**Background**
Families in small flats want daily floor care without paying for a mapping robot. We make moulded housings and small geared drives for household appliances, and want our own round robot vacuum cleaner with two side brushes. It should suck up dust and crumbs and damp-wipe hard floors in the same pass. Our dock and adapter already exist.

**Goals**
- Fit under low furniture: at most 360 mm across, brushes included, and 100 mm high.
- At most 2.5 kg with water, so that anyone can lift it.
- Run 1.5 hours at 20 W from a 14.4 V supply on board.
- Travel at 0.2 m/s or more and cross door sills 12 mm high with 30 degree bevels.
- Sealed suction of at least 600 Pa.
- Hold 250 ml of dirt, measured to the brim, and 100 ml of water. The dirt is emptied without tools.
- Sweep right up to the wall it runs along.
- Notice furniture ahead or to either side at a push below 8 N, and stop at stairs.

**Constraints**
- 100,000 a year, at a works cost of 45 euros without the dock.
- The dock has two sprung contacts 70 mm apart, 64 mm in from the face that the robot's nose touches. They work 13 to 19 mm above the floor. Its 38 kHz infrared beacon shines level.
- The adapter gives 19 V and 0.6 A, through the dock or a 5.5 x 2.1 mm plug. A full charge may take six hours.
- Household safety to IEC 60335-2-2. Hair, grit and damp are normal.
- Assembly is by hand with ordinary screwdrivers, with no fitting or adjusting. Our tool room is the bottleneck, so every extra mould needs a reason.

**Design reasoning**

**What 20 watts can carry**

I start with energy, because it limits everything else. Four 18650 cells in series give 14.4 V and 2.2 Ah, or 31.7 Wh. At 20 W that lasts 1.58 hours, against the 1.5 asked. The fan takes about 0.9 A, or 13 W, so 7 W remain for driving, sweeping and electronics.

A powered roller in the mouth would pick up more from carpet. If its motor took 4 W, the run would fall to 31.7 / 24 = 1.3 hours, and it would need a fifth geared drive. The floors are hard, so I choose a plain mouth of 80 x 10 mm, fed by the two side brushes. The 45 euros also rule out a laser scanner and brushless motors. The robot will find its way by touch and infrared, on brushed motors.

The fan is a 41 mm shrouded impeller at 18,000 rpm. Its tip runs at π x 0.041 x 300 = 39 m/s. Taking half of ρu² for swept-back blades, I expect 0.5 x 1.2 x 39² = 910 Pa sealed. That is an estimate, and on a nearly empty pack, at 12 V, it drops to about 630, barely above 600.

**Fitting it under the sofa**

An upright fan would be the obvious choice in a flat robot. The motor's face sits 22 mm into the scroll and its can is 38 mm long, so it needs 60 mm before terminals or mounts. Between the chassis floor at 18 and the deck's underside at 76 there are 58. So the fan lies on its side behind the bin and draws straight through the filter.

That sets the line-up: caster, battery, mouth, bin, fan. The bin lifts out upward under a hinged lid, and two foam rings seal it to the nozzle and the fan. The pack, 67 x 74 x 19 mm, lies low in front and keeps some weight on the caster. The main board goes flat above it. The water tank clips under the rear belly, where its cloth wipes what the mouth has already cleaned.

The outer body is 320 mm across. Each brush turns 88 mm to the side of the centre line and reaches 73.5, so bristles come to 161.5 mm, just past the body's side at 160.

**Wheels that swing with their gears**

At 2.1 kg the robot weighs 20.6 N. With about 3 N on the caster, each wheel carries 8.8 N. On a 30 degree bevel it needs 8.8 x sin 30 x 0.0325 m = 0.14 N m.

The wheel motor gives 4 mN m at 6,500 rpm. Three stages of 12 to 39 teeth, at 92 % each, would yield 4 x 34.3 x 0.78 = 107 mN m, which is too little. A fourth stage of 14 to 37 brings the ratio to 90.7 and the torque to about 0.26 N m. The 65 mm wheel then turns at 72 rpm and travels at 0.24 m/s.

Rigid wheels would lose grip whenever the belly rides on a sill. I let the gearbox itself be the swing arm, which saves a separate carrier and its mould. It turns on a 4 mm pin and drops 20 degrees, which lowers the wheel by 21 mm. An extension spring of 8.3 N pulls on a horn 38 mm above the pivot, with the axle 60 mm behind it: 8.3 x 38 / 60 = 5.3 N at the wheel. That is less than 8.8, so on a level floor the arm rests against its upper stop and the ride height is fixed. A micro switch reports a wheel that hangs.

The wheel arms' cases are glass-filled nylon, because they hold the shaft centres and carry the wheel's load. The steel axle runs in two sintered bushes. The limiting teeth are the 12-tooth ones of the third stage. At 0.55 N m on the wheel, about where the driver's current limit stops it, they see 0.55 / 2.64 / 0.0117 = 18 N, and with a form factor of 0.3 that is 18 / (3 x 0.6 x 0.3) = 33 MPa. This is high for damp nylon even with that limit, so their life is to be tested. If it is short, their 3 mm face must widen.

The brush drives use the same three fine stages. One pinion shape serves all four drives. One cluster-gear shape serves eight places, moulded alternately in acetal and nylon so that unlike plastics run together. Under load the brushes turn at some 125 rpm with 0.05 N m.

**Walls, stairs and the dock**

The bumper wraps the front half and rides on a flange of the chassis with 4 mm of travel. Its nose is centred by a peg in a slot, and pegs at its ends stand in wide windows, so it also gives way to a blow from the side. Two sprung levers push it out, and each carries a flag in a light gate. Behind a dark, infrared-clear window stand five proximity boards.

Three cliff modules look down near the front edge. The middle one is 34 mm ahead of the caster roller while that trails, which leaves 0.14 s at full speed. Nothing looks down at the rear, so the robot may only back up over floor it has just crossed.

A clear turret stands above the rim. A 45 degree dimple in its lens turns the dock's level beam down to one receiver. Two plated brass pads, 70 mm apart, lie 15.6 mm above the floor for the dock's contacts.

**Moulds, sheets and hands**

At 100,000 a year, injection moulding suits nearly every piece. Housings are ABS with walls of about 2 mm and 1 degree of draft on most faces. Edges where mould halves shut on each other lean 3 degrees. The chassis and the battery door are flame-retardant ABS because they surround the pack. The bin is clear polycarbonate, so the owner can see how full it is once the lid is open. The silver top is 1 mm polycarbonate sheet, die-cut and glued on. Foam, felt and cloth are die-cut too. Axles and the caster stem are cold-headed.

Motors, cells, switches, pins, bushes, grommets and bristle tufts are bought.

Wheel arms, brush drives, fan and caster are built on the bench and put into the chassis, mostly from above. Then come the main board and its leads. The rear leads run along the floor between the bin's well and the wheel housings. The wheel leads have slack for the swing, and the bumper and top shell have loops so that they can be plugged in before closing. Six screws from below hold the top shell, and six more hold the bumper's retainer. Battery, brushes and tank come out from underneath without opening the body.

**Against the brief**

The rear cliff module named below is not yet in the model that follows, and holds up its release.

- Width: met, 323 mm over the brushes and 123 + 73.5 + 159 = 356 mm diagonally through one.
- Height: met, 87.2 mm at the turret.
- Mass: estimated at 2.1 kg dry and 2.23 with water. To be confirmed on the scale.
- Run time: met by calculation at 1.58 hours with a fresh pack on 14.4 V. The 20 W draw is to be tested, and an aged pack will fall short. Whether the buyer wants larger cells for that is still to be asked.
- Speed: 0.24 m/s at 14.4 V. Near the end of a charge, at 12 V, it falls to about 0.2, so this is to be tested; if it is less, the last stage's ratio must come down.
- Sills: torque suffices, but the tyres need a grip of tan 30 = 0.58, and the tank and cloth drag on the sill. To be tested. For square-edged sills the tank has to come off. With an arm fully down, the tyre nearly touches its well, which is to be tested too: 0.8 mm is left at the front edge, which must move forward if it rubs.
- Suction: to be tested, at 12 V too, along with the pick-up of crumbs. If it is too weak, the impeller must grow.
- Dirt: met, about 300 ml to the brim, and the bin lifts out and opens by hand. Only about half of that lies below the inlet.
- Water: met, about 125 ml. How evenly the wicks wet the cloth is to be tested.
- Sweeping to the wall: only 1.5 mm of reach beyond the body. To be tested with worn bristles. How the robot keeps that close to a wall must be worked out, since the bristles can grow by only 4 mm within the 360.
- Bumper: I expect about 2 N head-on and 3 to 5 N from the side. To be tested.
- Stairs: missed at the rear, which is blind; the front is to be tested. A fourth cliff module must look down at the rear, because a robot set on the dock by hand backs out over floor it has not crossed. Still to be worked out are its seat in the bevel behind the tank, where the cloth must stay out of its sight, a way forward for its lead past the wheel arm, and a socket on the main board.
- Dock: spacing, setback (161 - 97 = 64 mm) and height are met, and the 16 mm pads allow for the bumper's 4 mm of travel. Homing on the beacon is to be tested.
- Charging: 2.2 Ah at 0.53 A takes 4.2 hours plus the final taper, about five in all. To be tested.
- Safety: to be tested. A master switch cuts the battery and a grille guards the fan. Plain ABS would make the battery door the weak side of the pack's bay in the flame tests, so it is moulded in the chassis's flame-retardant ABS, at a slightly higher price.
- Hair, grit and damp: felt washers guard the brush shafts and lapped edges the gear cases. To be tested.
- Volume: the moulded and die-cut pieces suit 100,000 a year.
- Hand assembly: missed in places. Most of it needs only hands and a screwdriver, with nothing to adjust, but press fits, gluing, soldering, two welds, the charging pads' folded tabs and the caster's clip need bench tools. A charge jack with a nut would need a spanner too, so this one snaps into its panel, as the switch does. Will the buyer accept the other joints as bench work ahead of the assembly?
- Moulds: the shared gears save tools, but six pieces of the wheel modules, brush drives and bumper levers need a left and a right version. I let each pair share one two-cavity mould, which makes six moulds instead of twelve, though every cavity still has to be cut. Reasons for the other moulds are still to be listed for the tool room.
- Works cost: not costed; parts, moulding and labour must be priced against the 45 euros before release. The plain mouth, brushed motors, shared gears and absence of a scanner serve it.

design.py (build123d, millimetres) builds the pieces and their assembly, and ends with product, the parts list, where each made piece names the folder of its shop programs. Its other words: bodies: what moves as one, the first standing still; joins: how the copies of a body hold; joints: a tree, each at 0 in the pose drawn; stops: copies that meet at the end of a range; couples: gears, screws, belts and cables; followers: pushed along until they touch; rolls: how it runs on the floor; springs: their two ends; cables: drawn only; order: each copy with the way it comes from, and how far; show: about six seconds of the product at work; along: threaded on before the wire is fixed; limbs: a latch, tab or flap that bends as part of its piece; yearly: how many are made in a year; spec: the ratings, loads, sizes and flows of such a product; drives: what moves each axis; tools: tool points with their payload. Part 1 of 4:

FILE: design.py
"""Round robot vacuum cleaner with two side brushes. The front is toward -x, the left side toward -y."""

from math import acos, asin, atan2, cos, degrees, hypot, pi, radians, sin, tan

from build123d import *


# ---------------------------------------------------------------- general
WALL = 2
DRAFT = 1
RIB_DRAFT = 0.6
SHUT_OFF = 3  # lean of the edges along which the halves of a mould shut on each other
COVE = WALL / 2  # radius of the inside corners between walls
GATE_WELL, GATE_SINK = 10, 0.6  # room for the stub of a gate that faces another piece
SIDES = LEFT, RIGHT = (-1, 1)
PILOT, CLEAR, BOSS = 2.1, 2.9, 5.6  # for tapping screws of 2.6
SMALL_PILOT, SMALL_CLEAR = 1.75, 2.5  # for tapping screws of 2.2
PIN, PIN_TIGHT, PIN_FREE = 2, 1.99, 2.2
KNURL_D, KNURL_FROM, KNURL_TO, KNURL_RIDGES = 2.1, 0.3, 2.6, 12  # of the hinge pins
PCB = 1.6

# ---------------------------------------------------------------- outside
BUMPER_R, SHELL_R = 160, 159
BELLY, BELLY_R, BEVEL = 16, 116, 15.5
FLOOR = BELLY + WALL
SPLIT = 36  # black below, orange above
DECK, TOP, RIM_TOP = 78, 79, 80
SKIN = TOP - DECK
DECK_UNDER = DECK - WALL
PLATE_R, DECK_R, RIM_R0, RIM_R1, GROOVE = 139.5, 140, 145, 153.2, 75.5
BUMPER_END, SHELL_START, TRAVEL = 5, 10, 4
BASE_LOW, REVEAL, SEAM_ROUND = 29, 0.5, 1.5
RELIEF, RELIEF_ARCS = 0.8, [(-21, 21), (28, 50), (-50, -28), (64, 82), (-82, -64)]  # in the black rim, at caster, brushes and wheels
WINDOW_Z, WINDOW_ARC, WINDOW_R, WINDOW_PLAY = (43.5, 62.6), 83, 157.3, 0.15
STRIP_Z, STRIP_ARC, STRIP_R, STRIP_OUT = (65, 73.6), 83.7, 158.8, 161
TURRET_X, TURRET_D, TURRET_Z, LENS_TOP, TURRET_TOP = -145, 21, 81.5, 86, 87.2
BUTTON_X, BUTTON_D, RING_D, BUTTON_TRAVEL = -98, 30, 36, 0.25
LID_X, LID_R, LID_FRONT, LID_BORDER, LID_GAP = 10, 100, -72, 4.2, 1

# ---------------------------------------------------------------- chassis, shell and bumper inside
FRONT_R, FLANGE_R, SWAY = 143, 154.8, 2.5  # the bumper's ends may swing so far to either side
SHELL_POSTS = [(x, side * y) for x, y in ((-122, 52), (62, 118), (122, 50)) for side in SIDES]
POST_TOP, POST_D, POST_BORE = 62, 8.6, 5.4
RETAINER_R, RETAINER_LOW, RETAINER_LIP = FRONT_R + TRAVEL + 0.2, BASE_LOW - 2.4, SPLIT - WALL - 1.1
NOSE_PEG, END_PEG, GUIDE_D = (-149.3, 0), (-18, 147), 3.4  # the retainer's three pegs, which stand in the chassis's flange
BUMPER_POST_R, BUMPER_POST_D = 152.6, 8
BUMPER_POSTS = [side * a for a in (14.5, 43.5, 76) for side in SIDES]
# The bumper bears on the flange only at its nose and ends, with 0.7 of play; elsewhere it is 1.1 clear on both faces, so warp can't bind it.
BEARING_RIBS, BUMPER_RIBS = ([side * a for a in ways for side in SIDES] for ways in ((9, 86), (38, 66)))
BEARING_ARCS, BEARING_TOP = [(-10, 10), (81, 89), (-89, -81)], SPLIT - WALL - 0.6
SHELL_GUIDES = [side * a for a in (100, 118, 165) for side in SIDES]
FLOOR_RIB_YS, FLOOR_RIB_TOP, DECK_RIBS = (40, 66, 81.5), 24, (55, 75, 105, 125, 150, 180)
VENT_YS, VENT_R = (76, 84, 92, 100, 108), (123, 144)
TRAY = 73.5
HINGE_X, HINGE_Z, HINGE_Y, TRUNNION_D, LID_OPEN = -86, 74, 35, 3.6, 95
NECK_W, NECK_T, TRUNNION_L = 19, 4, 26
NECK_SLOT, HINGE_HALF = NECK_W / 2 + 0.7, TRUNNION_L / 2 + 4  # half widths of the slot and of the cap's recess
HINGE_SEAT, CAP_END = HINGE_Z - TRUNNION_D / 2 - 0.1, LID_FRONT - LID_GAP - HINGE_X - 0.2
HINGE_SCREWS = [(7.5, side * (HINGE_HALF - 3.5)) for side in SIDES]
LATCH_AT, LATCH_W, LATCH_L = (96, -32), 8, 10  # cut-out of the push latch
STRIKE_L, STRIKE_T, STRIKE_BARB, STRIKE_END = 4.4, 2.6, 72.2, 70
BUTTON_BOARD_Z, BUTTON_FLANGE, TACT_H = 65.4, 1.5, 5
BUTTON_COLLAR = DECK_UNDER - 0.3  # the button rests on its switch; the play keeps the deck from pressing it
BUTTON_SCREWS = [(-2, -20), (-2, 20), (-24, -12)]  # from the button's axis
BUTTON_BOARD_X, BUTTON_BOARD_Y = (-31, 15), 24  # the turret's socket is at its front edge, its own at the rear
SIDE_ENTRY = (6.2, 2.4)  # of a side-entry JST PH socket: pins to mouth, board to lead
DIMPLE_R, DIMPLE_TIP, LENS_SPIGOT = 2.7, 0.3, 1

# ---------------------------------------------------------------- gears
FINE, COARSE, SHIFT, BACKLASH = 0.6, 0.8, 0.3, 0.1
PINION_T, WHEEL_T, LAST_PINION_T, LAST_T = 12, 39, 14, 37
FACE, STEP, LAST_FACE, PINION_L = 3, 3.5, 6, 3.6
CLUSTER_L, THIRD_L = 7, 10
FINE_CENTRES = FINE * (PINION_T + WHEEL_T) / 2
COARSE_CENTRES = COARSE * (LAST_PINION_T + LAST_T) / 2
GEAR_ROOM, MOTOR_ROOM, LAST_ROOM = 15, 16, 18.5
MOTOR_SHAFT, MOTOR_PILOT, MOTOR_HOLES = 2, 6.2, 22  # face of the 520 and 500 motors
KNURL_BITE = 0.02  # pinions and impeller are so much tighter than the core of the knurled motor shafts
PINION_BORE = MOTOR_SHAFT - KNURL_BITE
GEAR_BOSS, EAR_R, PIVOT_EYE, HOUSING_EAR = 4.4, 4.5, 4.2, 9

# ---------------------------------------------------------------- wheels; the arm's sizes run from its pivot
WHEEL_D, WHEEL_W, WHEEL_X, WHEEL_Y = 65, 18, 5, 114
RIM_D, TREAD, TREAD_BLOCKS, TYRE_KEYS, TYRE_KEY = 55, 2, 24, 6, 1
TYRE_BORE = RIM_D - 1.6  # stretched by 3 % onto the rim
PIVOT_X, PIVOT_Z, PIVOT_D, PIVOT_L, DROP = -55, 30, 4, 36, 20
ARM_Y, ARM_W, ARM_SPLIT = 90.5, 22, 13
PIVOT_ENDS = (ARM_Y + (ARM_W - PIVOT_L) / 2, ARM_Y + (ARM_W + PIVOT_L) / 2 + 0.4)
AXLE = (WHEEL_X - PIVOT_X, WHEEL_D / 2 - PIVOT_Z)
ARM_MOTOR, ARM_WAYS = (22, 14), (-95, 10)
STOP_EAR, ARM_EARS = (62, 26.7), [(3, 12), (80, -6.5)]
HORN, HORN_ELBOW, HORN_R, HORN_T = (0, 38), (0, 32), 3.5, 3
FINGER_ROOT, FINGER_TIP, FINGER_R, FINGER_LEVELS, FINGER_STEP = (7.2, 18), (1, 39.5), 1.2, (4.5, 10), 31  # works the drop switch
FIRST_LEVEL = WALL + 0.5
AXLE_D, AXLE_SEAT, AXLE_HEX, AXLE_FROM, AXLE_SHOULDER, AXLE_END = 6, 7, 5, 7.5, 26, 35
AXLE_TAPPED, AXLE_DRILLED = 7.5, 9.5
BUSH_D, BUSH_L, BUSH_LEVELS = 9, 5, (7.8, 19.2)
HUB_LEVEL = WHEEL_Y - ARM_Y
ROOF = PIVOT_Z + STOP_EAR[1] + EAR_R  # the arm's upper stop
HOOD_X, HOOD_Y = (-63, 34), (87, 116.5)
ARCH_X, ARCH_Y, ARCH_TOP = (-33, 42.5), (110, 136), 69.5
HOUSING_SCREWS = [(-56, 77), (-46, 125), (40, 99)]
SPRING_Y, SPRING_Z, SPRING_D, SPRING_WIRE = ARM_Y + ARM_SPLIT + HORN_T / 2, PIVOT_Z + HORN[1], 6.5, 0.7
SPRING_FROM, SPRING_L, SPRING_FREE, SPRING_COILS = PIVOT_X + HORN[0] + HORN_R, 74, 46, 50  # from horn to post; the hooks reach 5 further and pull 8.3 N
ANCHOR_X, ANCHOR_T, ANCHOR_HALF, BEAK_Z, BEAK = SPRING_FROM + SPRING_L, 3, 4.3, SPRING_Z + 1.2, 1.2
# Subminiature micro switch with a hinge lever, D2F-L size. It lies on its side; DROP_SWITCH is the middle of its terminal face.
DROP_SWITCH, DROP_BODY, DROP_HOLES, DROP_PITCH, DROP_TERMINAL = (-32, 93.7), (12.8, 6.5, 5.8), (6.5, 1.5), 5.08, 3.5
DROP_HINGE, DROP_LEVER, DROP_SWING = (-5.4, 7), (12, 3.6), 14

# ---------------------------------------------------------------- side brushes
BRUSH_X, BRUSH_Y, BRUSH_R, BRUSH_ARMS = -86, 88, 73.5, 3
BRUSH_POSE = {LEFT: 150, RIGHT: 170}
ARM_ROOT, ARM_Z, ARM_DROOP, ARM_L, ARM_D, TUFT_D, TUFT_IN = 9, 18.3, 17, 16, 6, 3.6, 12
TUFT_OUT, TUFT_NECK, TUFT_TIP, LOCKS = 2, (3, 2.6), (12, 6.6), 6
TUFT_LIFT = 4.4  # so far the floor bends the bristles' tips up
HUB_LOW, HUB_WELL_R, HUB_WELL_TOP = 13.5, (29, 14), 21.8
BRUSH_WAYS = (-50, 245, 155)  # from the brush's axis to the gears and the motor
BRUSH_EARS = [(17, 9), (18, -37), (-29.5, -24)]
BRUSH_BASE, BRUSH_SPLIT, BRUSH_TOP, BRUSH_LEVEL = 25.5, 34.5, 41.5, 28.2
BRUSH_PIN_FLOOR, HUB_SCREW_Z = BRUSH_BASE + 0.7, HUB_LOW + 2.2
BRUSH_SHAFT, BRUSH_HEX, BRUSH_SHAFT_END, BRUSH_SHOULDER = 7, 5.5, 17.2, 21.5
BRUSH_BUSH_D, BRUSH_BUSH_L, BRUSH_BUSH_Z, FELT_T = 10, 4, 24, 1

# ---------------------------------------------------------------- caster, battery and pads
CASTER_X, TRAIL, ROLLER_D, ROLLER_W = -109, 7, 22, 12
SKID_X, SKID_LOW = 15.3, 2.5  # the skids hand a sill's edge over to the roller at z 5, well under its axle
SOCKET_R, SOCKET_TOP, FORK_TOP, STEM_D, STEM_BOSS_TOP = 18.5, 31, 28, 4, 39
FORK_R, CLIP_Z, CLIP_W = SOCKET_R - 1, STEM_BOSS_TOP + 0.2, 0.65
STEM_HEAD, STEM_FROM, STEM_TO, CLIP_GROOVE = 7, FORK_TOP - WALL, 42, 3.2
BAY_X, BAY_Y, BAY_TOP = (-85.6, -16.4), 38.4, 38.5
PACK = (67, 74, 19)
DOOR_GAP, DOOR_EAR_W = 0.3, 9.6
BAY_MID = sum(BAY_X) / 2
DOOR_SCREWS, DOOR_EAR_TOP = [(BAY_MID, -45), (BAY_MID, 45)], 20.5
PLUG_X, PLUG_BAY, PLUG = -22.3, (9.4, 53.5, 48.5), (8, 22, 10)  # the pack's in-line plug lies in a pocket of the bay's roof
LEAD_HOLE = (PLUG_X, -20)
PAD_X, PAD_Y, PAD_W, PAD_T, PAD_BEND, TAB_X, TAB_W, TAB_FOLD = -97, 35, 16, 0.4, 0.4, 4, 5, 3
PAD_L = PAD_W - 2 * (PAD_T + PAD_BEND) - 1
TAB_STRAIGHT = PAD_T + WALL + TAB_FOLD - 2 * PAD_BEND + pi / 2 * (PAD_BEND + PAD_T / 2)  # before it is folded

# ---------------------------------------------------------------- air path
MOUTH_X, MOUTH_Y, NOZZLE_TOP = (-6.7, 3.3), 40, 62
LIP_Z, CHEEK_Z, RAMP_L, RAMP_YS = 5, 3, 8, (-20, 0, 20)  # lip and cheeks stay inside the wheels' outline, so a sill meets the tyres first
MOUTH_SCREWS, MOUTH_BOSS, GUARD_T, GUARD_GATE = [(-2, -48), (-2, 48)], 8.5, 2.5, (4.2, 48)
SCRAPER_X, SCRAPER_T, SCRAPER_L, SCRAPER_LOW = 7.4, 1.5, 84, 0.6
INLET_Y, INLET_Z, FLAP_T = 24, (42, 55), 0.5
BIN_X, BIN_Y, BIN_TOP, BIN_WALL, SEAL_T = (7.2, 68.9), 70.8, 65.7, 1.8, 2
BIN_MID = sum(BIN_X) / 2
COVER_Z, CATCH_Z, CATCH_OUT = 67, 57, 2
HANDLE_T, HANDLE_Y, HANDLE_REACH = 5, (58.5, 62), 27
HANDLE_Z = COVER_Z + BIN_WALL + HANDLE_T / 2
GRIP_W, GRIP_L, GRIP_UNDER, SCOOP_X, SCOOP_Y = 22, 4, 0.8, (40, 65), 14  # a lip on the bail, over a scoop in the cover
KEY_X, KEY_OUT, KEY_LOW, KEY_STOP = 21, 3.8, FLOOR + 3, 32  # from the bin's middle: bin and cover go on one way round only
FILTER_W, FILTER_H, FILTER_DEPTH, FILTER_WALL, FILTER_T, MESH_T = 92, 42, 13, 1.5, 8, 0.5
FILTER_FOAM, GROOVE_H, GROOVE_LAP = 3, 40, 3.5
FILTER_TOP = FLOOR + BIN_WALL + FILTER_H + 0.3
FRAME_DEPTH = FILTER_DEPTH - 0.7 * FILTER_FOAM  # its foam is squeezed by 30 %
WELL_GAP, WELL_Y = 1, 76.5
FAN_X, FAN_Z, FAN_EYE, FAN_SPLIT, FAN_FACE, FAN_DEPTH = 72.2, 46.5, 24, 7, 22, 34  # the motor's face is sunk in the scroll's back
SCROLL, SCROLL_R, OUTLET_X, OUTLET_TOP = (-1.5, -1.7), 26.3, 34, 6
FAN_EARS = [(-23.5, 18), (21, 17.8), (-24.8, -20.3), (29.5, OUTLET_TOP + 3.9)]
FAN_LUGS, FAN_LUG_Y, FAN_LUG_Z, GROMMET_H = (-19.5, 19.5), -9.4, FAN_DEPTH + 7.5, 6
GROMMET_BORE = 4  # the fan screws' shoulders fill it and seat on their bosses, so tightening doesn't crush the rubber
FAN_SHAFT, FAN_PILOT, FAN_HOLES = 2.3, 10, 16  # face of the 385 motor
WHEEL_MOTOR, BRUSH_CAN, FAN_MOTOR = (33, 23), (32, 19.5), (27.7, 38)  # diameter and length
FAN_REST, FAN_REST_Z = (FAN_X + FAN_FACE + 30, 0), FAN_Z - FAN_MOTOR[0] / 2 - GROMMET_H + 0.2  # a third grommet carries the motor's tail
IMPELLER_D, BLADES, BLADE_Z = 41, 7, (4.2, 14)
IMPELLER_NOSE, IMPELLER_BACK, SHROUD_EYE, SHROUD_R = BLADE_Z[1] - 5.3, BLADE_Z[1] + 1.5, FAN_EYE - 3.6, IMPELLER_D / 2 + 0.7
NOZZLE_FOAM, FAN_FOAM, FAN_WELL = 4, 5, FAN_MOTOR[0] + 1

# ---------------------------------------------------------------- water tank
TANK_X, TANK_Y, TANK_R, TANK_Z = 38, 84, 138, 3
TANK_HOOK_X, TANK_HOOK_Y, HOOK_W, TANK_BARB, TANK_ARM = 60, 89, 12, 1.2, 20  # y: the ledge that a barb lies on
TANK_PEGS, PEG_D, PEG_H = [(90, -55), (90, 55)], 4, 5
FILL_X, FILL_D, WICK_D, WICK_T, WICK_HOLE, CLOTH_T = 128, 8, 7, 3, 4.5, 2
WICKS, TAPES = [(80, y) for y in (-57, -19, 19, 57)], (55, 102)

# ---------------------------------------------------------------- sensors and boards
CLIFFS, CLIFF_R, CLIFF_Z, CLIFF_TOP, CLIFF_SEAT_R = (0, 56, -56), 136.5, 25, 34, 0.6
CLIFF_W, CLIFF_H, CLIFF_HALF, CLIFF_PLAY, CLIFF_EYE, CLIFF_TILT = 16, 14, 3.5, 0.05, (4.6, 9), 7.7
EYES, EYE_R, EYE_Z, EYE_W, EYE_H = (0, 29, -29, 58, -58), 143.4, 45, 22, 16
EYE_SOCKET, EYE_PARTS = (0, 12), (5.5, 5.5)  # lamp and detector stand so far to either side, and so high
BAFFLE_X, BAFFLE_R, BAFFLE_TOP = 3, 152.3, 55
LEVER_AT, LEVER_Z, LEVER_TOP, LEVER_POST, LEVER_PAD_R, LEVER_PAD_WAY, FLAG_R, LEVER_SWING = (-131, 29.5), 37, 43, 5.2, 2.5, 20.3, 18, 11.5
LEVER_STOP, LEVER_SLACK = (9, 3.2), 2  # a rib holds the lever while the bumper is off, so many degrees further out
COIL_R, COIL_WIRE, COIL_TURNS, COIL_PITCH, COIL_LEG, COIL_PRELOAD = 4.8, 0.7, 3.5, 0.75, 26, 45
BUMP_Z, BUMP_X, BUMP_Y = 25, 6.5, (-5, 19)  # from the light gate, outward
BUMP_SCREW, BUMP_SOCKET = (0, 15), (0, 7.5)
BUMP_PEG, BUMP_PLAY = 2.6, 0.2  # two pegs flank each bump board at its light gate, so it can't turn about its one screw
BOARD_X, BOARD_Y, BOARD_Z = (-112, -30), 52, 48
BOARD_SCREWS = [(x, side * y) for x, y in ((-100, 12.5), (-41, 32)) for side in SIDES]
BOARD_RESTS = [(-76, -34), (-76, 34)]
PANEL_WAY, PANEL_R, PANEL_W, PANEL_H, PANEL_DEPTH = -135, 150, 44, 22, 7  # its width at the foot
ROCKER_X, JACK_X, ROCKER, JACK = -7.5, 11.5, (19.2, 12.9), 9  # cut-outs of a KCD1 rocker and of a square snap-in jack
SOCKET_INSET, SOCKET_H = 4.5, 6  # JST sockets along the main board's edges
PH_PITCH, XH_PITCH, POWER_SOCKETS = 2, 2.5, ("battery", "switch")  # these two are XH, for 3 A
ZH_PITCH, CHARGE_SOCKETS = 1.5, ("jack", "left pad", "right pad")  # ZH, for 1 A: no other plug fits these three, and they have one pin-out
FRONT_SOCKETS = {"left bump": -42, "left pad": -25, "front cliff": -15.5, "eye 1": -5.5, "button": 10, "right pad": 25, "right bump": 42}
SIDE_SOCKETS = {"inner eye": -99, "outer eye": -89, "cliff": -79, "brush": -70, "wheel": -54}
REAR_SOCKETS = {"fan": -43, "battery": LEAD_HOLE[1], "jack": 20, "switch": 43}
DOCK_EYES = (-33, 33)
WIRE_Y, WIRE_GUIDE = 84.4, (-6.5, 69)  # the rear leads lie between a floor rib and the wheel's collar, and rise between two pegs


# ================================================================ places
def polar(r, way, start=(0, 0)):
    return (start[0] + r * cos(radians(way)), start[1] + r * sin(radians(way)))


def heading(a, b):
    return degrees(atan2(b[1] - a[1], b[0] - a[0]))


def apart(a, b):
    return hypot(b[0] - a[0], b[1] - a[1])


def both(points):
    """The points and their mirror images across the middle plane."""
    return [(x, side * y) for side in SIDES for x, y in points]


def round_front(ways):
    """Turns what is drawn at the front to these angles; positive is toward the left side."""
    return [Rot(0, 0, way) for way in ways]


def belly(r):
    return BELLY + max(r - BELLY_R, 0) * tan(radians(BEVEL))


def lean(height, draft=DRAFT):
    return height * tan(radians(draft))


def meshed(centres, stages):
    """The angle at which each gear of a train stands so that its teeth lie in the gaps of the one before."""
    angles = [0]
    for a, b, (driver, driven) in zip(centres, centres[1:], stages):
        way = heading(a, b)
        angles.append(way + 180 + 180 / driven - (angles[-1] - way) * driver / driven)
    return angles


ARM_FIRST = polar(FINE_CENTRES, ARM_WAYS[0], ARM_MOTOR)
ARM_SECOND = polar(FINE_CENTRES, ARM_WAYS[1], ARM_FIRST)
SPAN = apart(ARM_SECOND, AXLE)
ARM_THIRD = polar(FINE_CENTRES, heading(ARM_SECOND, AXLE) + degrees(acos((FINE_CENTRES**2 + SPAN**2 - COARSE_CENTRES**2) / (2 * FINE_CENTRES * SPAN))), ARM_SECOND)
ARM_TRAIN = [ARM_MOTOR, ARM_FIRST, ARM_SECOND, ARM_THIRD, AXLE]
ARM_STAGES = [(PINION_T, WHEEL_T)] * 3 + [(LAST_PINION_T, LAST_T)]
ARM_ANGLES = meshed(ARM_TRAIN, ARM_STAGES)
ARM_LEVELS = [WALL + 0.2] + [FIRST_LEVEL + k * STEP for k in range(4)]
ARM_MOTOR_WAY = ARM_WAYS[0] + 90
ARM_MOTOR_SCREWS = [polar(k * MOTOR_HOLES / 2, ARM_MOTOR_WAY, ARM_MOTOR) for k in SIDES]
ARM_SCREWS = [STOP_EAR, *ARM_EARS]
STOP_DOWN = polar(hypot(*STOP_EAR), heading((0, 0), STOP_EAR) - DROP, (PIVOT_X, PIVOT_Z))

BRUSH_SECOND = polar(FINE_CENTRES, BRUSH_WAYS[0])
BRUSH_FIRST = polar(FINE_CENTRES, BRUSH_WAYS[1], BRUSH_SECOND)
BRUSH_MOTOR = polar(FINE_CENTRES, BRUSH_WAYS[2], BRUSH_FIRST)
BRUSH_TRAIN = [BRUSH_MOTOR, BRUSH_FIRST, BRUSH_SECOND, (0, 0)]
BRUSH_STAGES = [(PINION_T, WHEEL_T)] * 3
BRUSH_LEVELS = [BRUSH_LEVEL + 2 * STEP + FACE + 0.4, BRUSH_LEVEL + 2 * STEP + FACE, BRUSH_LEVEL + STEP + FACE]  # upper faces
BRUSH_MOTOR_WAY = BRUSH_WAYS[2] + 90
BRUSH_MOTOR_SCREWS = [polar(k * MOTOR_HOLES / 2, BRUSH_MOTOR_WAY, BRUSH_MOTOR) for k in SIDES]
BRUSH_SCREWS = both([(BRUSH_X + x, BRUSH_Y + y) for x, y in BRUSH_EARS])

BUMPER_SCREWS = [polar(BUMPER_POST_R, 180 + way) for way in BUMPER_POSTS]
BUMPER_INSIDE = BUMPER_R - 2.2
LEVER_PAD = polar(BUMPER_INSIDE - 0.06 - LEVER_PAD_R, 180 - LEVER_PAD_WAY)
COIL_Z = LEVER_Z + WALL + COIL_WIRE / 2 + 0.1
COIL_POST = SHELL_POSTS[1]  # the spring's fixed leg bears on this post
COIL_WAY = heading(LEVER_AT, COIL_POST) + degrees(asin((COIL_R + COIL_WIRE / 2 + POST_D / 2 + lean(POST_TOP - COIL_Z)) / apart(LEVER_AT, COIL_POST)))
GATE_AT = (LEVER_AT[0] + FLAG_R, LEVER_AT[1])
BUMP_SCREWS = both([(GATE_AT[0], GATE_AT[1] + BUMP_SCREW[1])])
BUMP_PEGS = both([(GATE_AT[0] + k * (BUMP_X + BUMP_PLAY + BUMP_PEG / 2), GATE_AT[1]) for k in SIDES])
NAMES = {LEFT: "left", RIGHT: "right"}
SOCKETS = {
    **{name: (BOARD_X[0] + SOCKET_INSET, y) for name, y in FRONT_SOCKETS.items()},
    **{f"{NAMES[side]} {name}": (x, side * (BOARD_Y - SOCKET_INSET)) for name, x in SIDE_SOCKETS.items() for side in SIDES},
    **{name: (BOARD_X[1] - SOCKET_INSET, y) for name, y in REAR_SOCKETS.items()},
}
FAN_SCREWS = [(FAN_X + FAN_LUG_Z, y) for y in FAN_LUGS]
FAN_SEAT = FAN_Z + FAN_LUG_Y - GROMMET_H / 2


def arm_plane(side):
    """The wheel arm's own axes: origin on the pivot at its inner face, z outward."""
    return Location(Plane((PIVOT_X, side * ARM_Y, PIVOT_Z), x_dir=(1, 0, 0), z_dir=(0, side, 0)))


def in_arm(side, spot, level, angle=0):
    return arm_plane(side) * Pos(spot[0], -side * spot[1], level) * Rot(0, 0, -side * angle)


def in_brush(side, spot, level, angle=0):
    return Pos(BRUSH_X + spot[0], side * (BRUSH_Y + spot[1]), level) * Rot(0, 0, angle)


def facing_out(way, r, z):
    """An upright plane at that radius: z outward, y up."""
    return Rot(0, 0, way) * Location(Plane((-r, 0, z), x_dir=(0, -1, 0), z_dir=(-1, 0, 0)))


def drop_switch_at(side):
    """The drop switch's own axes: x outward along its length, y toward its lever."""
    return Location(Plane((DROP_SWITCH[0], side * DROP_SWITCH[1], ROOF + WALL + DROP_BODY[2] / 2), x_dir=(0, side, 0), z_dir=(0, 0, side)))


def along_x(x, z=0):
    """An upright plane across the robot: z rearward, y up."""
    return Location(Plane((x, 0, z), x_dir=(0, 1, 0), z_dir=(1, 0, 0)))


def bin_front(z):
    return BIN_X[0] + lean(BIN_TOP - z)


def bin_back(z):
    return BIN_X[1] - lean(BIN_TOP - z)


def filter_front(z):
    return bin_back(z) - BIN_WALL - FILTER_DEPTH


def nozzle_back(z):
    return MOUTH_X[1] + WALL - lean(z - FLOOR)


FLIP = Rot(180, 0, 0)
SIDE_VIEW = Location(Plane.XZ)  # sketch in x and z; its normal is -y
FAN = along_x(FAN_X, FAN_Z)
PANEL = facing_out(PANEL_WAY, PANEL_R, SPLIT + PANEL_H / 2)
INLET_MID = sum(INLET_Z) / 2
FILTER_MID = FLOOR + BIN_WALL + FILTER_H / 2 + 0.05
FILTER = along_x(bin_back(FILTER_MID) - BIN_WALL, FILTER_MID) * Rot(DRAFT, 0, 0) * Pos(0, 0, -FILTER_DEPTH)


def brush_arm(k):
    """Along one arm of a brush hub, from its root."""
    return Rot(0, 0, k * 360 / BRUSH_ARMS) * Pos(ARM_ROOT, 0, ARM_Z) * Rot(0, 90 + ARM_DROOP, 0)


def cliff_eye(side):
    """Along one tube of a cliff shell, from the lamp's flange toward the floor."""
    return Pos(side * CLIFF_EYE[0], CLIFF_EYE[1]) * Rot(0, 0, -side * CLIFF_TILT) * Rot(90, 0, 0) * Pos(0, 0, -1)


# ================================================================ sketches
def discs(points, d):
    with BuildSketch() as s:
        with Locations(*points):
            Circle(d / 2)
    return s.sketch


def disc(d, x=0, y=0):
    return discs([(x, y)], d)


def outline(points, r=0):
    """A polygon; a third number at a corner, or r, rounds it."""
    anticlockwise = sum(a[0] * b[1] - a[1] * b[0] for a, b in zip(points, points[1:] + points[:1])) > 0
    with BuildSketch() as s:
        Polygon(*[p[:2] for p in points[::1 if anticlockwise else -1]], align=None)
        for p in points:
            if radius := (p[2] if len(p) > 2 else r):
                fillet(s.vertices().sort_by_distance((*p[:2], 0))[0], radius)
    return s.sketch


def rect(x0, x1, y0, y1, r=0):
    with BuildSketch() as s:
        with Locations(((x0 + x1) / 2, (y0 + y1) / 2)):
            RectangleRounded(abs(x1 - x0), abs(y1 - y0), r) if r else Rectangle(abs(x1 - x0), abs(y1 - y0))
    return s.sketch


def centred(w, h, r=0, x=0, y=0):
    return rect(x - w / 2, x + w / 2, y - h / 2, y + h / 2, r)


def hexagon(across):
    with BuildSketch() as s:
        RegularPolygon(across / 2, 6, major_radius=False)
    return s.sketch


def hull(*circles):
    """A band drawn round circles (x, y, r), which are listed anticlockwise."""
    pairs = list(zip(circles, circles[1:] + circles[:1]))
    ways = [heading(a, b) - degrees(acos((a[2] - b[2]) / apart(a, b))) for a, b in pairs]
    with BuildSketch() as s:
        with BuildLine():
            for (a, b), way, then in zip(pairs, ways, ways[1:] + ways[:1]):
                Line(polar(a[2], way, a), polar(b[2], way, b))
                ThreePointArc(*[polar(b[2], way + (then - way) % 360 * k / 2, b) for k in range(3)])
        make_face()
    return s.sketch


def bar(a, b, w):
    return hull((*a, w / 2), (*b, w / 2))


def clipped_disc(x, r, front, half_width, corner):
    """A circle about (x, 0), cut straight at the front and at both sides."""
    with BuildSketch() as s:
        add(disc(2 * r, x))
        add(rect(front, x + 2 * r, -half_width, half_width), mode=Mode.INTERSECT)
        fillet([v for v in s.vertices() if abs(v.Y) > 1], corner)
    return s.sketch


def lid_outline(inset):
    return clipped_disc(LID_X, LID_R - inset, LID_FRONT + inset, 2 * LID_R, 9 - inset)


def tank_outline(inset):
    return clipped_disc(0, TANK_R - inset, TANK_X + inset, TANK_Y - inset, 10 - inset)


def bin_outline(inset):
    return rect(BIN_X[0] + inset, BIN_X[1] - inset, inset - BIN_Y, BIN_Y - inset, 6 - inset)


def well_outline(inset):
    return rect(BIN_X[0] - WELL_GAP + inset, BIN_X[1] + WELL_GAP - inset, inset - WELL_Y, WELL_Y - inset, 4 - inset)


def bay_outline(inset):
    return rect(BAY_X[0] + inset, BAY_X[1] - inset, inset - BAY_Y, BAY_Y - inset, 3 - inset)


def plug_bay(grow):
    return centred(PLUG_BAY[0] + 2 * grow, PLUG_BAY[1] + 2 * grow, 1.5 + grow, PLUG_X)


def arm_outline(inset):
    return hull(*[(*c, r - inset) for c, r in ((ARM_FIRST, GEAR_ROOM), (AXLE, LAST_ROOM), (ARM_THIRD, GEAR_ROOM), (ARM_MOTOR, MOTOR_ROOM))])


def brush_outline(inset):
    return hull(*[(*c, r - inset) for c, r in (((0, 0), GEAR_ROOM), (BRUSH_MOTOR, MOTOR_ROOM), (BRUSH_FIRST, GEAR_ROOM), (BRUSH_SECOND, GEAR_ROOM))])


def guide_openings():
    """A slot centres the bumper's nose, and two wide windows stop its ends: struck from the side, it swings about its nose and goes back."""
    (x, y), r = END_PEG, GUIDE_D / 2 + 0.1
    slot = bar((-BUMPER_R, 0), (NOSE_PEG[0] + TRAVEL + 0.2, 0), GUIDE_D + 0.5)
    return [slot, *[rect(x - r, x + TRAVEL + 0.6 + r, side * (y - SWAY - r), side * (y + SWAY + r), 1.5) for side in SIDES]]


def wheel_opening(side, inset):
    (x0, x1), (y0, y1), (a0, a1), (b0, b1), i = HOOD_X, HOOD_Y, ARCH_X, ARCH_Y, inset
    corners = [(x0 + i, y0 + i, 3.5 - i), (x1 - i, y0 + i, 3.5 - i), (x1 - i, b0 + i, max(1 + i, 2)), (a1 - i, b0 + i, 3.5 - i), (a1 - i, b1 - i, 3.5 - i), (a0 + i, b1 - i, 3.5 - i), (a0 + i, y1 - i, max(1 + i, 2)), (x0 + i, y1 - i, 3.5 - i)]
    return outline([(x, side * y, r) for x, y, r in corners])


def scroll_outline(inset, reach=OUTLET_X):
    low = SCROLL[1] - SCROLL_R + inset
    with BuildSketch() as s:
        add(disc(2 * (SCROLL_R - inset), *SCROLL))
        add(rect(SCROLL[0], reach, low, OUTLET_TOP - inset))
        fillet(s.vertices().sort_by_distance((SCROLL[0] + SCROLL_R - inset, OUTLET_TOP - inset, 0))[0], 0.6 + inset / 2)
    return s.sketch


def teeth(module, count, shift):
    """An involute gear of 20 degrees, with a tooth on the x axis."""
    pressure, pitch = radians(20), module * count / 2
    base, tip, root = pitch * cos(pressure), pitch + module * (1 + shift), pitch - module * (1.25 - shift)
    half = (pi / 2 + 2 * shift * tan(pressure) - BACKLASH) / count + tan(pressure) - pressure
    foot = max(base, root + 0.05)
    flank = [(r, degrees(half - tan(acos(base / r)) + acos(base / r))) for r in (foot, 0.6 * foot + 0.4 * tip, tip)]
    rising, falling = ([polar(r, sign * a) for r, a in flank] for sign in SIDES)
    heel = flank[0][1] + 0.2
    with BuildLine() as tooth:
        Line(polar(root, -heel), rising[0])
        ThreePointArc(*rising)
        Line(rising[-1], falling[-1])
        ThreePointArc(*falling[::-1])
        Polyline(falling[0], polar(root, heel), polar(root, 360 / count - heel))
    with BuildSketch() as s:
        make_face([edge.rotate(Axis.Z, k * 360 / count) for k in range(count) for edge in tooth.edges()])
    return s.sketch


# ================================================================ features, for use inside BuildPart
def pad(sketch, z0, z1, draft=DRAFT, at=Location(), mode=Mode.ADD, r=0):
    """Extrudes a sketch from z0 to z1, narrowing by the draft, at one place or several; r rounds the edges at z1."""
    faces = [f for s in (sketch if isinstance(sketch, list) else [sketch]) for f in s.faces()]
    solids = extrude(faces, amount=abs(z1 - z0), dir=(0, 0, 1), taper=draft, clean=False, mode=Mode.PRIVATE).solids()
    solids = [s.fillet(r, s.faces().sort_by(Axis.Z)[-1].edges()) if r else s for s in solids]
    solids = [s.mirror(Plane.XY) if z1 < z0 else s for s in solids]
    add([place * Pos(0, 0, z0) * s for place in (at if isinstance(at, list) else [at]) for s in solids], mode=mode)


def pocket(sketch, mouth, floor, draft=DRAFT, at=Location(), r=0):
    pad(sketch, mouth, floor, draft, at, Mode.SUBTRACT, r)


def feet(part, level, within=0.01):
    """The edges in which upright faces meet a floor; its level is a height, or a function of the distance from the z axis."""
    on_floor = lambda at: abs(at.Z - (level(hypot(at.X, at.Y)) if callable(level) else level)) < within
    return ShapeList(e for f in part.faces() if abs(f.normal_at().Z) < 0.1 for e in f.edges() if all(on_floor(e @ t) for t in (0, 0.5, 1)))


def spun(profile, at=Location(), mode=Mode.ADD):
    """Revolves corners (radius, z, rounding) about z."""
    solid = revolve(Plane.XZ * outline(profile), Axis.Z, mode=Mode.PRIVATE).solid()
    add([place * solid for place in (at if isinstance(at, list) else [at])], mode=mode)


def bosses(points, root, tip, d=BOSS, draft=RIB_DRAFT, mode=Mode.ADD):
    """Round bosses that are d across at the tip."""
    spun([(0, root), (d / 2 + lean(abs(tip - root), draft), root), (d / 2, tip), (0, tip)], [Pos(x, y) for x, y in points], mode)


def holes(points, mouth, end, d, lead=0.3, draft=0):
    """Cored holes with a lead-in at the mouth, where they are d across."""
    chamfered = [(d / 2 + lead, mouth), (d / 2, mouth + (lead if end > mouth else -lead))] if lead else [(d / 2, mouth)]
    spun([(0, mouth), *chamfered, (d / 2 - lean(abs(end - mouth), draft), end), (0, end)], [Pos(x, y) for x, y in points], Mode.SUBTRACT)


def pilots(points, mouth, end, d=PILOT):
    """Drafted holes for tapping screws, d across where the thread grips."""
    holes(points, mouth, end, d + 0.08, draft=RIB_DRAFT)


def bores(points, mouth, end, d):
    """Drafted holes that a pin runs in, d across at their end."""
    holes(points, mouth, end, d + 2 * lean(abs(end - mouth), RIB_DRAFT), draft=RIB_DRAFT)


def cup(shape, rim, back, lip, outer=WALL):
    """Half of a closed case, rounded at its back. Its rim is plain, or has the lip of a lapped edge."""
    way = 1 if rim > back else -1
    pad(shape(0), rim, back, r=outer)
    if lip:
        pad(shape(WALL * 0.53), rim, rim + way * 1.2, 0)
        pocket(shape(WALL), rim, rim + way * 1.2, 0)
    pocket(shape(WALL), rim, back + way * WALL, r=COVE)


def rebate(shape, rim, back):
    pocket(shape(WALL * 0.48), rim, rim + (1.3 if back > rim else -1.3), 0)


def hooks(section, x, root, barb):
    """Two snap hooks that face each other across the middle plane; they taper from the root to HOOK_W at the barb."""
    wide = HOOK_W + 2 * lean(abs(barb - root), SHUT_OFF)
    with BuildPart() as p:
        pad(section, -wide / 2, wide / 2, 0, [Pos(x, 0) * Rot(0, 0, turn) * along_x(0) for turn in (0, 180)])
        pad(centred(wide, 2 * BUMPER_R, 0, x), root, 2 * barb - root, SHUT_OFF, mode=Mode.INTERSECT)
    return p.solids()


def under_barbs(x, y0, y1, root, barb):
    """The way that the steel takes to the barbs of two such hooks; it reaches from y0 to y1 at the barbs."""
    more = lean(abs(barb - root), SHUT_OFF)
    with BuildPart() as p:
        pad([rect(x - HOOK_W / 2 - more, x + HOOK_W / 2 + more, side * (y0 - more), side * (y1 + more)) for side in SIDES], root, barb, SHUT_OFF)
    return p.solids()


def seam_edges(part, x, r):
    """The outer edges of a half ring's two end faces, which lie near x."""
    ends = [f for f in part.faces().filter_by(GeomType.PLANE) if abs(f.center().X - x) < 1 and abs(f.normal_at().X) > 0.9]
    return [e for f in ends for e in f.edges() if min(abs((e @ t).Y) for t in (0, 1)) > r]


def reveal(r):
    """The fine groove between the orange and the black."""
    spun([(r - REVEAL, SPLIT), (r + 1, SPLIT), (r + 1, SPLIT + REVEAL), (r - REVEAL, SPLIT + REVEAL)], mode=Mode.SUBTRACT)


def ears(points, toward, reach, r=EAR_R):
    """Lugs that run from screw holes into a case's wall."""
    return [bar(p, polar(reach, heading(p, c), p), 2 * r) for p, c in zip(points, toward)]


# ================================================================ chassis
def floor_line(inset):
    """The belly and its bevel from the middle outward, or the line so far above them."""
    edge = SHELL_R - inset - 0.2
    return [(0, BELLY + inset), (BELLY_R - inset / 8, BELLY + inset, 30), (edge, belly(edge) + inset * 1.04, 4.5 - inset)]


def dish(inset, top=SPLIT):
    """The bevelled body of the chassis, or the room in it: full at the rear, set back behind the bumper."""
    edge = SHELL_R - inset
    with BuildPart() as plan:
        bosses([(0, 0)], top, BELLY - 1, 2 * (FRONT_R - inset + lean(BELLY - 1 - SPLIT)), DRAFT)
        pad(rect(SHELL_START + inset - lean(top - SPLIT), 200, -200, 200), top, BELLY - 1)
    with BuildPart() as p:
        spun([*floor_line(inset), (edge + lean(top - SPLIT), top), (0, top)])
        add(plan.part, mode=Mode.INTERSECT)
        if inset == WALL:
            curves = [(e, e @ 0.5) for e in p.edges() if e.geom_type != GeomType.LINE]  # the front wall and its two steps meet the bevel in these
            fillet([e for e, at in curves if at.Z < top - 1 and at.X < SHELL_START + 2 * WALL and hypot(at.X, at.Y) > FRONT_R - 2 * WALL], COVE)
        if not inset:
            fillet([e for e in seam_edges(p.part, SHELL_START, FRONT_R - 1) if e.geom_type != GeomType.LINE and abs((e @ 0.5).Y) > FRONT_R + 1], SEAM_ROUND)
    return p.part


def hub_wells(thick):
    """The shallow cones in which the brush hubs turn, with a wall so thick."""
    (wide, narrow), top = HUB_WELL_R, HUB_WELL_TOP + thick
    spun([(0, BELLY), (wide + 3 * thick, BELLY), (narrow + 0.2 * thick, top), (0, top)], [Pos(x, y) for x, y in both([(BRUSH_X, BRUSH_Y)])])


def door_bays(width):
    return [bar((x, y), (x, y * 0.7), width) for x, y in DOOR_SCREWS]


def chassis_rooms():
    """What the chassis opens to the underside: battery bay, caster socket, wells for brushes and screws."""
    with BuildPart() as p:
        pad(bay_outline(0), BELLY, BAY_TOP, r=COVE)
        pad(plug_bay(0), BAY_TOP, PLUG_BAY[2], r=COVE)
        pad(door_bays(DOOR_EAR_W), BELLY, DOOR_EAR_TOP)
        pad(disc(2 * SOCKET_R, CASTER_X), BELLY, SOCKET_TOP, r=COVE)
        bosses(SHELL_POSTS, BELLY, POST_TOP - WALL, POST_BORE, DRAFT)
        hub_wells(0)
    return p.part

def make_chassis():
    root = BELLY + 0.5
    lever_posts = both([LEVER_AT])
    with BuildPart() as bay:
        pad(bay_outline(-2 * WALL), root, FLOOR, 20)
        pad(bay_outline(-WALL), root, BAY_TOP + WALL, r=WALL)
        fillet(feet(bay, FLOOR), COVE)
        with BuildPart() as plug_pocket:  # its fillet runs out at the roof's rear edge
            pad(plug_bay(2 * WALL), BAY_TOP + 1, BAY_TOP + WALL, 20)
            pad(plug_bay(WALL), BAY_TOP + 1, PLUG_BAY[2] + WALL, r=WALL)
            fillet(feet(plug_pocket, BAY_TOP + WALL), COVE)
            pad(bay_outline(0.4), BAY_TOP, TOP, mode=Mode.INTERSECT)
        with BuildPart() as door_lugs:
            pad(door_bays(DOOR_EAR_W + 4 * WALL), root, FLOOR, 20)
            pad(door_bays(DOOR_EAR_W + 2 * WALL), root, DOOR_EAR_TOP + WALL, r=COVE)
            fillet(feet(door_lugs, FLOOR), COVE)
    with BuildPart() as inside:
        *floor, (edge, high, _) = floor_line(WALL)
        spun([*floor, (edge, high), (edge + 5, BELLY), (0, BELLY)])
        pad(disc(2 * (SOCKET_R + 1.8), CASTER_X), root, SOCKET_TOP + WALL, r=WALL)
        bosses(SHELL_POSTS, root, POST_TOP, POST_D, DRAFT)
        pad([wheel_opening(side, -0.25) for side in SIDES], root, PIVOT_Z)  # collars of the wheel modules
        fillet(feet(inside, lambda r: belly(r) + WALL, 0.5), COVE)
        add(bay.part)
        hub_wells(WALL)
        pad([rect(x0, x1, side * y - 0.7, side * y + 0.7) for y, x0, x1 in zip(FLOOR_RIB_YS, (78, 78, 0), (148, 138, 80)) for side in SIDES], root, FLOOR_RIB_TOP, RIB_DRAFT)
        pad(centred(1.4, 2 * FLOOR_RIB_YS[1], 0, FAN_SCREWS[0][0]), root, FLOOR_RIB_TOP, RIB_DRAFT)
        pad(plug_bay(WALL), BAY_TOP + 1, PLUG_BAY[2] + WALL, r=WALL)
        bosses(DOOR_SCREWS, DOOR_EAR_TOP, DOOR_EAR_TOP + 8)
        bosses([(CASTER_X, 0)], SOCKET_TOP, STEM_BOSS_TOP, 8)
        bosses(BOARD_SCREWS[:2], SOCKET_TOP, BOARD_Z)
        bosses(BOARD_SCREWS[2:], BAY_TOP, BOARD_Z)
        bosses(BOARD_RESTS, BAY_TOP, BOARD_Z, 3)
        # pivot saddles, lower stops and screw bosses of the wheel modules
        pad([rect(PIVOT_X - 3.8, PIVOT_X + 3.8, side * y0, side * y1, 1) for side in SIDES for y0, y1 in ((82, 88.5), (115, 122))], root, PIVOT_Z)
        pad([centred(9, WALL - 0.1, 0, STOP_DOWN[0], side * (HOOD_Y[0] + WALL / 2)) for side in SIDES], PIVOT_Z - 1, STOP_DOWN[1] - BOSS / 2, 0)
        bosses(both(HOUSING_SCREWS), root, PIVOT_Z)
        bosses(BRUSH_SCREWS, root, BRUSH_SPLIT - WALL, 5.2)
        bosses(FAN_SCREWS, root, FAN_SEAT, 6)
        pad([centred(9, 1.6, 0, *FAN_REST), centred(1.6, 9, 0, *FAN_REST)], root, FAN_REST_Z, RIB_DRAFT)
        bosses([FAN_REST], root, FAN_REST_Z + 4, GROMMET_BORE + 0.2)
        bosses(both([(WIRE_GUIDE[0] + k * 3.5, WIRE_GUIDE[1]) for k in SIDES]), root, PIVOT_Z, 2.6)
        bosses(BUMP_SCREWS, root, BUMP_Z, 5)
        peg, board_top = BUMP_PEG / 2, BUMP_Z + PCB  # above the board, a cone leads it in
        spun([(0, root), (peg + lean(board_top - root, RIB_DRAFT), root), (peg, board_top), (peg / 2, board_top + 1.5), (0, board_top + 1.5)], [Pos(x, y) for x, y in BUMP_PEGS])
        pad([centred(12, 1.8, 0, x, y) for x, y in both([(GATE_AT[0], GATE_AT[1] + BUMP_Y[0] + 1)])], root, BUMP_Z)
        bosses(lever_posts, root, LEVER_TOP, LEVER_POST)
        pad([centred(10, 1.9, 0, x, y) for x, y in lever_posts], root, LEVER_Z - 0.1, RIB_DRAFT)
        pad([centred(1.9, 6, 0, x, y) for x, y in both([(LEVER_AT[0] + LEVER_STOP[0], LEVER_AT[1] + LEVER_STOP[1] + 3)])], root, LEVER_Z + WALL, RIB_DRAFT)
        pad(centred(2 * CLIFF_HALF + 4.2, CLIFF_W + 4.2, 1, -CLIFF_R), root, CLIFF_TOP, at=round_front(CLIFFS))
        pad(rect(-FRONT_R + 1, -CLIFF_R, -CLIFF_W / 2 - 2.1, CLIFF_W / 2 + 2.1), root, CLIFF_TOP, at=round_front(CLIFFS))
        pad([rect(BIN_MID - 15, BIN_MID + 15, side * (BIN_Y - 0.5), side * (BIN_Y + 1.3)) for side in SIDES], root, FLOOR + 3, 2)
        pad(centred(8, WALL, 0, BIN_MID - KEY_X, -BIN_Y - KEY_OUT / 2), root, KEY_STOP, RIB_DRAFT)  # a bin put in the wrong way round stands on this
        pad([rect(-PANEL_R - 4, -PANEL_R + 2, side * (PANEL_W / 2 + 0.6), side * (PANEL_W / 2 + 5), 0.6) for side in SIDES], root, SPLIT + 16, RIB_DRAFT, round_front([PANEL_WAY]))
        add(dish(WALL / 2, TOP), mode=Mode.INTERSECT)
    with BuildPart() as p:
        # flange on which the bumper rides
        pad(disc(2 * FLANGE_R, TRAVEL / 2), SPLIT, SPLIT - WALL, 0)
        bosses([(0, 0)], SPLIT, SPLIT - 2 * WALL, 2 * (FRONT_R - lean(2 * WALL)), DRAFT)
        fillet([e for e in feet(p, SPLIT - WALL) if e.radius < FLANGE_R - 1], COVE)
        pocket(rect(SHELL_START + 1, 200, -200, 200), SPLIT, SPLIT - 2 * WALL, 0)
        pocket(discs([(x + TRAVEL / 2, y) for x, y in BUMPER_SCREWS], BUMPER_POST_D + 2 * (SWAY + 1)), SPLIT, SPLIT - 2 * WALL, 0)
        pocket(guide_openings(), SPLIT, SPLIT - 2 * WALL, 0)
        add(dish(0))
        add(dish(WALL), mode=Mode.SUBTRACT)
        add(inside.part)
        pad(rect(-SHELL_R + WALL - 0.3, -SHELL_R + 7, -0.9, 0.9), belly(SHELL_R - 7) + 2, SPLIT, RIB_DRAFT, round_front(SHELL_GUIDES))
        pad(rect(-SHELL_R + WALL + 0.2, -SHELL_R + 6.8, -0.75, 0.75), SPLIT, SPLIT + 3, 6, round_front(SHELL_GUIDES))
        # slotted posts for the proximity boards
        pad([rect(-EYE_R - 3.6, -EYE_R + 2.1, side * (EYE_W / 2 - 1.6), side * (EYE_W / 2 + 2), 0.6) for side in SIDES], SPLIT, EYE_Z + 11, RIB_DRAFT, round_front(EYES))
        pocket(rect(-EYE_R - PCB - 0.17, -EYE_R + 0.17, -EYE_W / 2 - 0.2, EYE_W / 2 + 0.2), EYE_Z + 11, EYE_Z, RIB_DRAFT, round_front(EYES))
        # baffles, which keep each lamp's glare on the window from its detector
        pad([rect(-BAFFLE_R, -EYE_R - PCB - 0.3, side * BAFFLE_X - 0.75, side * BAFFLE_X + 0.75) for side in SIDES], SPLIT, BAFFLE_TOP, RIB_DRAFT, round_front(EYES))
        pocket(rect(-PANEL_R - WALL - 0.25, -PANEL_R + 0.25, -PANEL_W / 2 - 3.3, PANEL_W / 2 + 3.3), SPLIT + 16, SPLIT, RIB_DRAFT, round_front([PANEL_WAY]))
        add(chassis_rooms(), mode=Mode.SUBTRACT)
        # openings
        pocket([wheel_opening(side, WALL) for side in SIDES], PIVOT_Z, BELLY - 1)
        pocket([rect(PIVOT_X + 5, -6, side * (HOOD_Y[0] - 3), side * (HOOD_Y[0] + 4)) for side in SIDES], PIVOT_Z, FLOOR)
        for (y0, y1), floor in zip(((PIVOT_ENDS[0], HOOD_Y[0] - 0.2), (HOOD_Y[1] + 0.2, PIVOT_ENDS[1])), (FLOOR + 0.5, belly(133) + WALL)):
            pocket([rect(PIVOT_X - 2.1, PIVOT_X + 2.1, side * y0, side * y1) for side in SIDES], PIVOT_Z, floor)
        for side in SIDES:
            pad(disc(PIVOT_D, PIVOT_X, PIVOT_Z), -side * (PIVOT_ENDS[0] + 0.5), -side * (PIVOT_ENDS[1] - 0.5), 0, SIDE_VIEW, Mode.SUBTRACT)
        pocket(centred(2 * CLIFF_HALF + 0.2, CLIFF_W + 0.2, COVE, -CLIFF_R), CLIFF_TOP, CLIFF_Z - SKIN, RIB_DRAFT, round_front(CLIFFS), CLIFF_SEAT_R)
        pocket(centred(2 * CLIFF_HALF - 2, CLIFF_W - 5, 1, -CLIFF_R), CLIFF_Z - SKIN, BELLY, at=round_front(CLIFFS))
        pocket(rect(MOUTH_X[0] - 1, MOUTH_X[1] + 1, -MOUTH_Y - 1, MOUTH_Y + 1, 4), FLOOR, BELLY, 0)
        pocket([bar(*[((r**2 - y**2) ** 0.5, side * y) for r in VENT_R], 3.6) for y in VENT_YS for side in SIDES], BASE_LOW, BELLY)
        pocket(centred(6.6, 10.6, 1, *LEAD_HOLE), PLUG_BAY[2] + WALL, PLUG_BAY[2], 0)
        pocket([centred(TAB_W + 0.2, 1.2, 0, PAD_X + TAB_X, side * (PAD_Y + k * (PAD_W / 2 - 0.6))) for side in SIDES for k in SIDES], FLOOR, BELLY, 0)
        pocket([rect(TANK_HOOK_X - HOOK_W / 2 - 0.3, TANK_HOOK_X + HOOK_W / 2 + 0.3, side * (TANK_HOOK_Y - TANK_BARB - 2.3), side * TANK_HOOK_Y) for side in SIDES], FLOOR, BELLY, 0)
        holes(TANK_PEGS[1:], BELLY, FLOOR, PEG_D + 0.3)
        pocket(centred(PEG_D + 0.3, PEG_D + 1.5, PEG_D / 2, *TANK_PEGS[0]), FLOOR, BELLY, 0)  # a slot, for the tolerance between the pegs
        holes(both([(BRUSH_X, BRUSH_Y)]), HUB_WELL_TOP + WALL, BELLY, 13.6, 0)
        holes([(CASTER_X, 0)], SOCKET_TOP, STEM_BOSS_TOP, STEM_D + 0.2)
        holes(SHELL_POSTS, POST_TOP, POST_TOP - WALL, CLEAR, 0)
        holes(MOUTH_SCREWS, FLOOR, BELLY, CLEAR, 0)
        holes([(BIN_MID, 0)], FLOOR, FLOOR - GATE_SINK, GATE_WELL, 0, 45)  # for the stub of the bin's gate
        holes([GUARD_GATE], BELLY, BELLY + GATE_SINK, GATE_WELL / 2, 0, 45)  # and of the mouth guard's
        pilots(DOOR_SCREWS, DOOR_EAR_TOP, DOOR_EAR_TOP + 6.8)
        pilots(BOARD_SCREWS[2:], BOARD_Z, BAY_TOP + WALL)
        pilots(BOARD_SCREWS[:2], BOARD_Z, SOCKET_TOP + WALL)
        pilots(both(HOUSING_SCREWS), PIVOT_Z, PIVOT_Z - 7.5)
        pilots(BRUSH_SCREWS, BRUSH_SPLIT - WALL, BRUSH_SPLIT - WALL - 8)
        pilots(FAN_SCREWS, FAN_SEAT, FLOOR)
        pilots(BUMP_SCREWS, BUMP_Z, FLOOR + 1, SMALL_PILOT)
        pilots(lever_posts, LEVER_TOP, LEVER_TOP - 9)
    return p.part


def door_ears(width):
    return [bar((x, y), (x, y * 0.93), width) for x, y in DOOR_SCREWS]


def make_battery_door():
    with BuildPart() as p:
        pad(bay_outline(DOOR_GAP), BELLY, FLOOR)
        pad(door_ears(DOOR_EAR_W - 2 * DOOR_GAP), BELLY, DOOR_EAR_TOP)
        pocket(door_ears(POST_BORE), BELLY, DOOR_EAR_TOP - WALL)
        holes(DOOR_SCREWS, DOOR_EAR_TOP, BELLY, CLEAR, 0)
    return p.part


def make_battery_foam():
    with BuildPart() as p:
        pad(centred(50, 54, 3), 0, 2, 0)
    return p.part


def pad_section(folded):
    """The strip of a charging pad, seen along x: tabs up through the floor, and folded out over it."""
    t, r, half = PAD_T, PAD_BEND, PAD_W / 2
    folds = [(half, t + WALL, r), (half + TAB_FOLD, t + WALL), (half + TAB_FOLD, 2 * t + WALL), (half - t, 2 * t + WALL, r + t)]
    right = [(half, 0, r + t), *(folds if folded else [(half, TAB_STRAIGHT), (half - t, TAB_STRAIGHT)]), (half - t, t, r)]
    return outline(right + [(-c[0], *c[1:]) for c in right[::-1]])


def make_charging_pad(folded=True):
    with BuildPart() as p:
        pad(centred(PAD_W, PAD_L, 1), 0, PAD_T, 0)
        pad(pad_section(folded), TAB_X - TAB_W / 2, TAB_X + TAB_W / 2, 0, along_x(0))
    return p.part


def panel_outline(inset):
    """The panel's recess; its sides lean like those of the notch in the shell."""
    foot, head, high = PANEL_W / 2 - inset, PANEL_W / 2 - lean(PANEL_H, SHUT_OFF) - inset, PANEL_H / 2 - inset
    return outline([(-foot, -high), (foot, -high), (head, high), (-head, high)], 1)


def make_switch_panel():
    with BuildPart() as p:
        pad(centred(PANEL_W + 6, PANEL_H), 0, WALL, 0)
        pad(panel_outline(0), WALL, PANEL_DEPTH)
        pocket(panel_outline(1.5), PANEL_DEPTH, WALL, r=0.8)
        pocket(centred(*ROCKER, 0, ROCKER_X), WALL, 0, 0)
        pocket(centred(JACK, JACK, 0, JACK_X), WALL, 0, 0)
    return p.part


# ================================================================ top shell and lid
def coved(thick):
    """Inside a whole wall the corners are rounded."""
    return COVE if thick >= WALL else 0


def shoulder(r, thick):
    """The wall and stepped rim that shell and bumper share: corners of the outside, or of the inside for a wall so thick."""
    t = thick
    return [(r - t, SPLIT), (r - 0.42 - t, 75.4 - 0.7 * t, 3.5 - t), (RIM_R1 + 1.1 - 0.65 * t, 77.4 - 0.75 * t), (RIM_R1 - 0.68 * t, RIM_TOP - min(t, WALL), coved(t) if t else 1)]


def shell_body(thick):
    """The top shell's outer body, or the room in it for a wall so thick."""
    t = thick
    with BuildPart() as plan:
        pad(disc(2 * (RIM_R0 - 0.3)), GROOVE - WALL, RIM_TOP + 1)
        pad(rect(SHELL_START + t, 200, -200, 200), SPLIT, RIM_TOP + 1, RIB_DRAFT)
        if t:
            pad(bar((0, 0), (2 * SHELL_START, 0), 2 * (RIM_R0 + 0.3 + lean(GROOVE - WALL - SPLIT, SHUT_OFF))), SPLIT, RIM_TOP + 1, SHUT_OFF)
    with BuildPart() as p:
        spun([(0, SPLIT), *shoulder(SHELL_R, t), (RIM_R0 + 0.4 + t, RIM_TOP - t, coved(t) if t else 0.8), (RIM_R0 + t, GROOVE - t), (DECK_R + 0.2 - t, GROOVE - t), (DECK_R - t, DECK - t, coved(t)), (0, DECK - t)])
        add(plan.part, mode=Mode.INTERSECT)
        if not t:
            fillet(seam_edges(p.part, SHELL_START, RIM_R1 + 1.2), SEAM_ROUND)
            reveal(SHELL_R)
    return p.part


def shell_hollows():
    """The tray under the lid and the well for the bin."""
    with BuildPart() as p:
        pad(lid_outline(-LID_GAP - 0.1), DECK, TRAY, r=COVE)
        pad(well_outline(0), TRAY, FLOOR + 1)
    return p.part


def well_notches():
    """Where the nozzle and the fan reach through the well's wall."""
    with BuildPart() as p:
        for x, inward, half, top in ((BIN_X[0] - WELL_GAP, 1, MOUTH_Y + 3.6, NOZZLE_TOP + 1.5), (BIN_X[1] + WELL_GAP, -1, 22, FAN_Z + 20.5)):
            reach = lean(TRAY - top) + lean(top - FLOOR, SHUT_OFF) + 0.2
            pad(rect(x - inward * 10, x + inward * reach, -half, half), FLOOR, top, SHUT_OFF)
    return p.solids()


def hinge_place(side):
    return Pos(HINGE_X, side * HINGE_Y)


def hinge_recess(grow=0):
    return rect(-6 - grow, LID_FRONT - LID_GAP - HINGE_X + 3 + grow, -HINGE_HALF - grow, HINGE_HALF + grow, 1.5 + grow)


def turret_notch():
    return bar((TURRET_X - 10, 0), (TURRET_X + TRAVEL, 0), TURRET_D + 3)
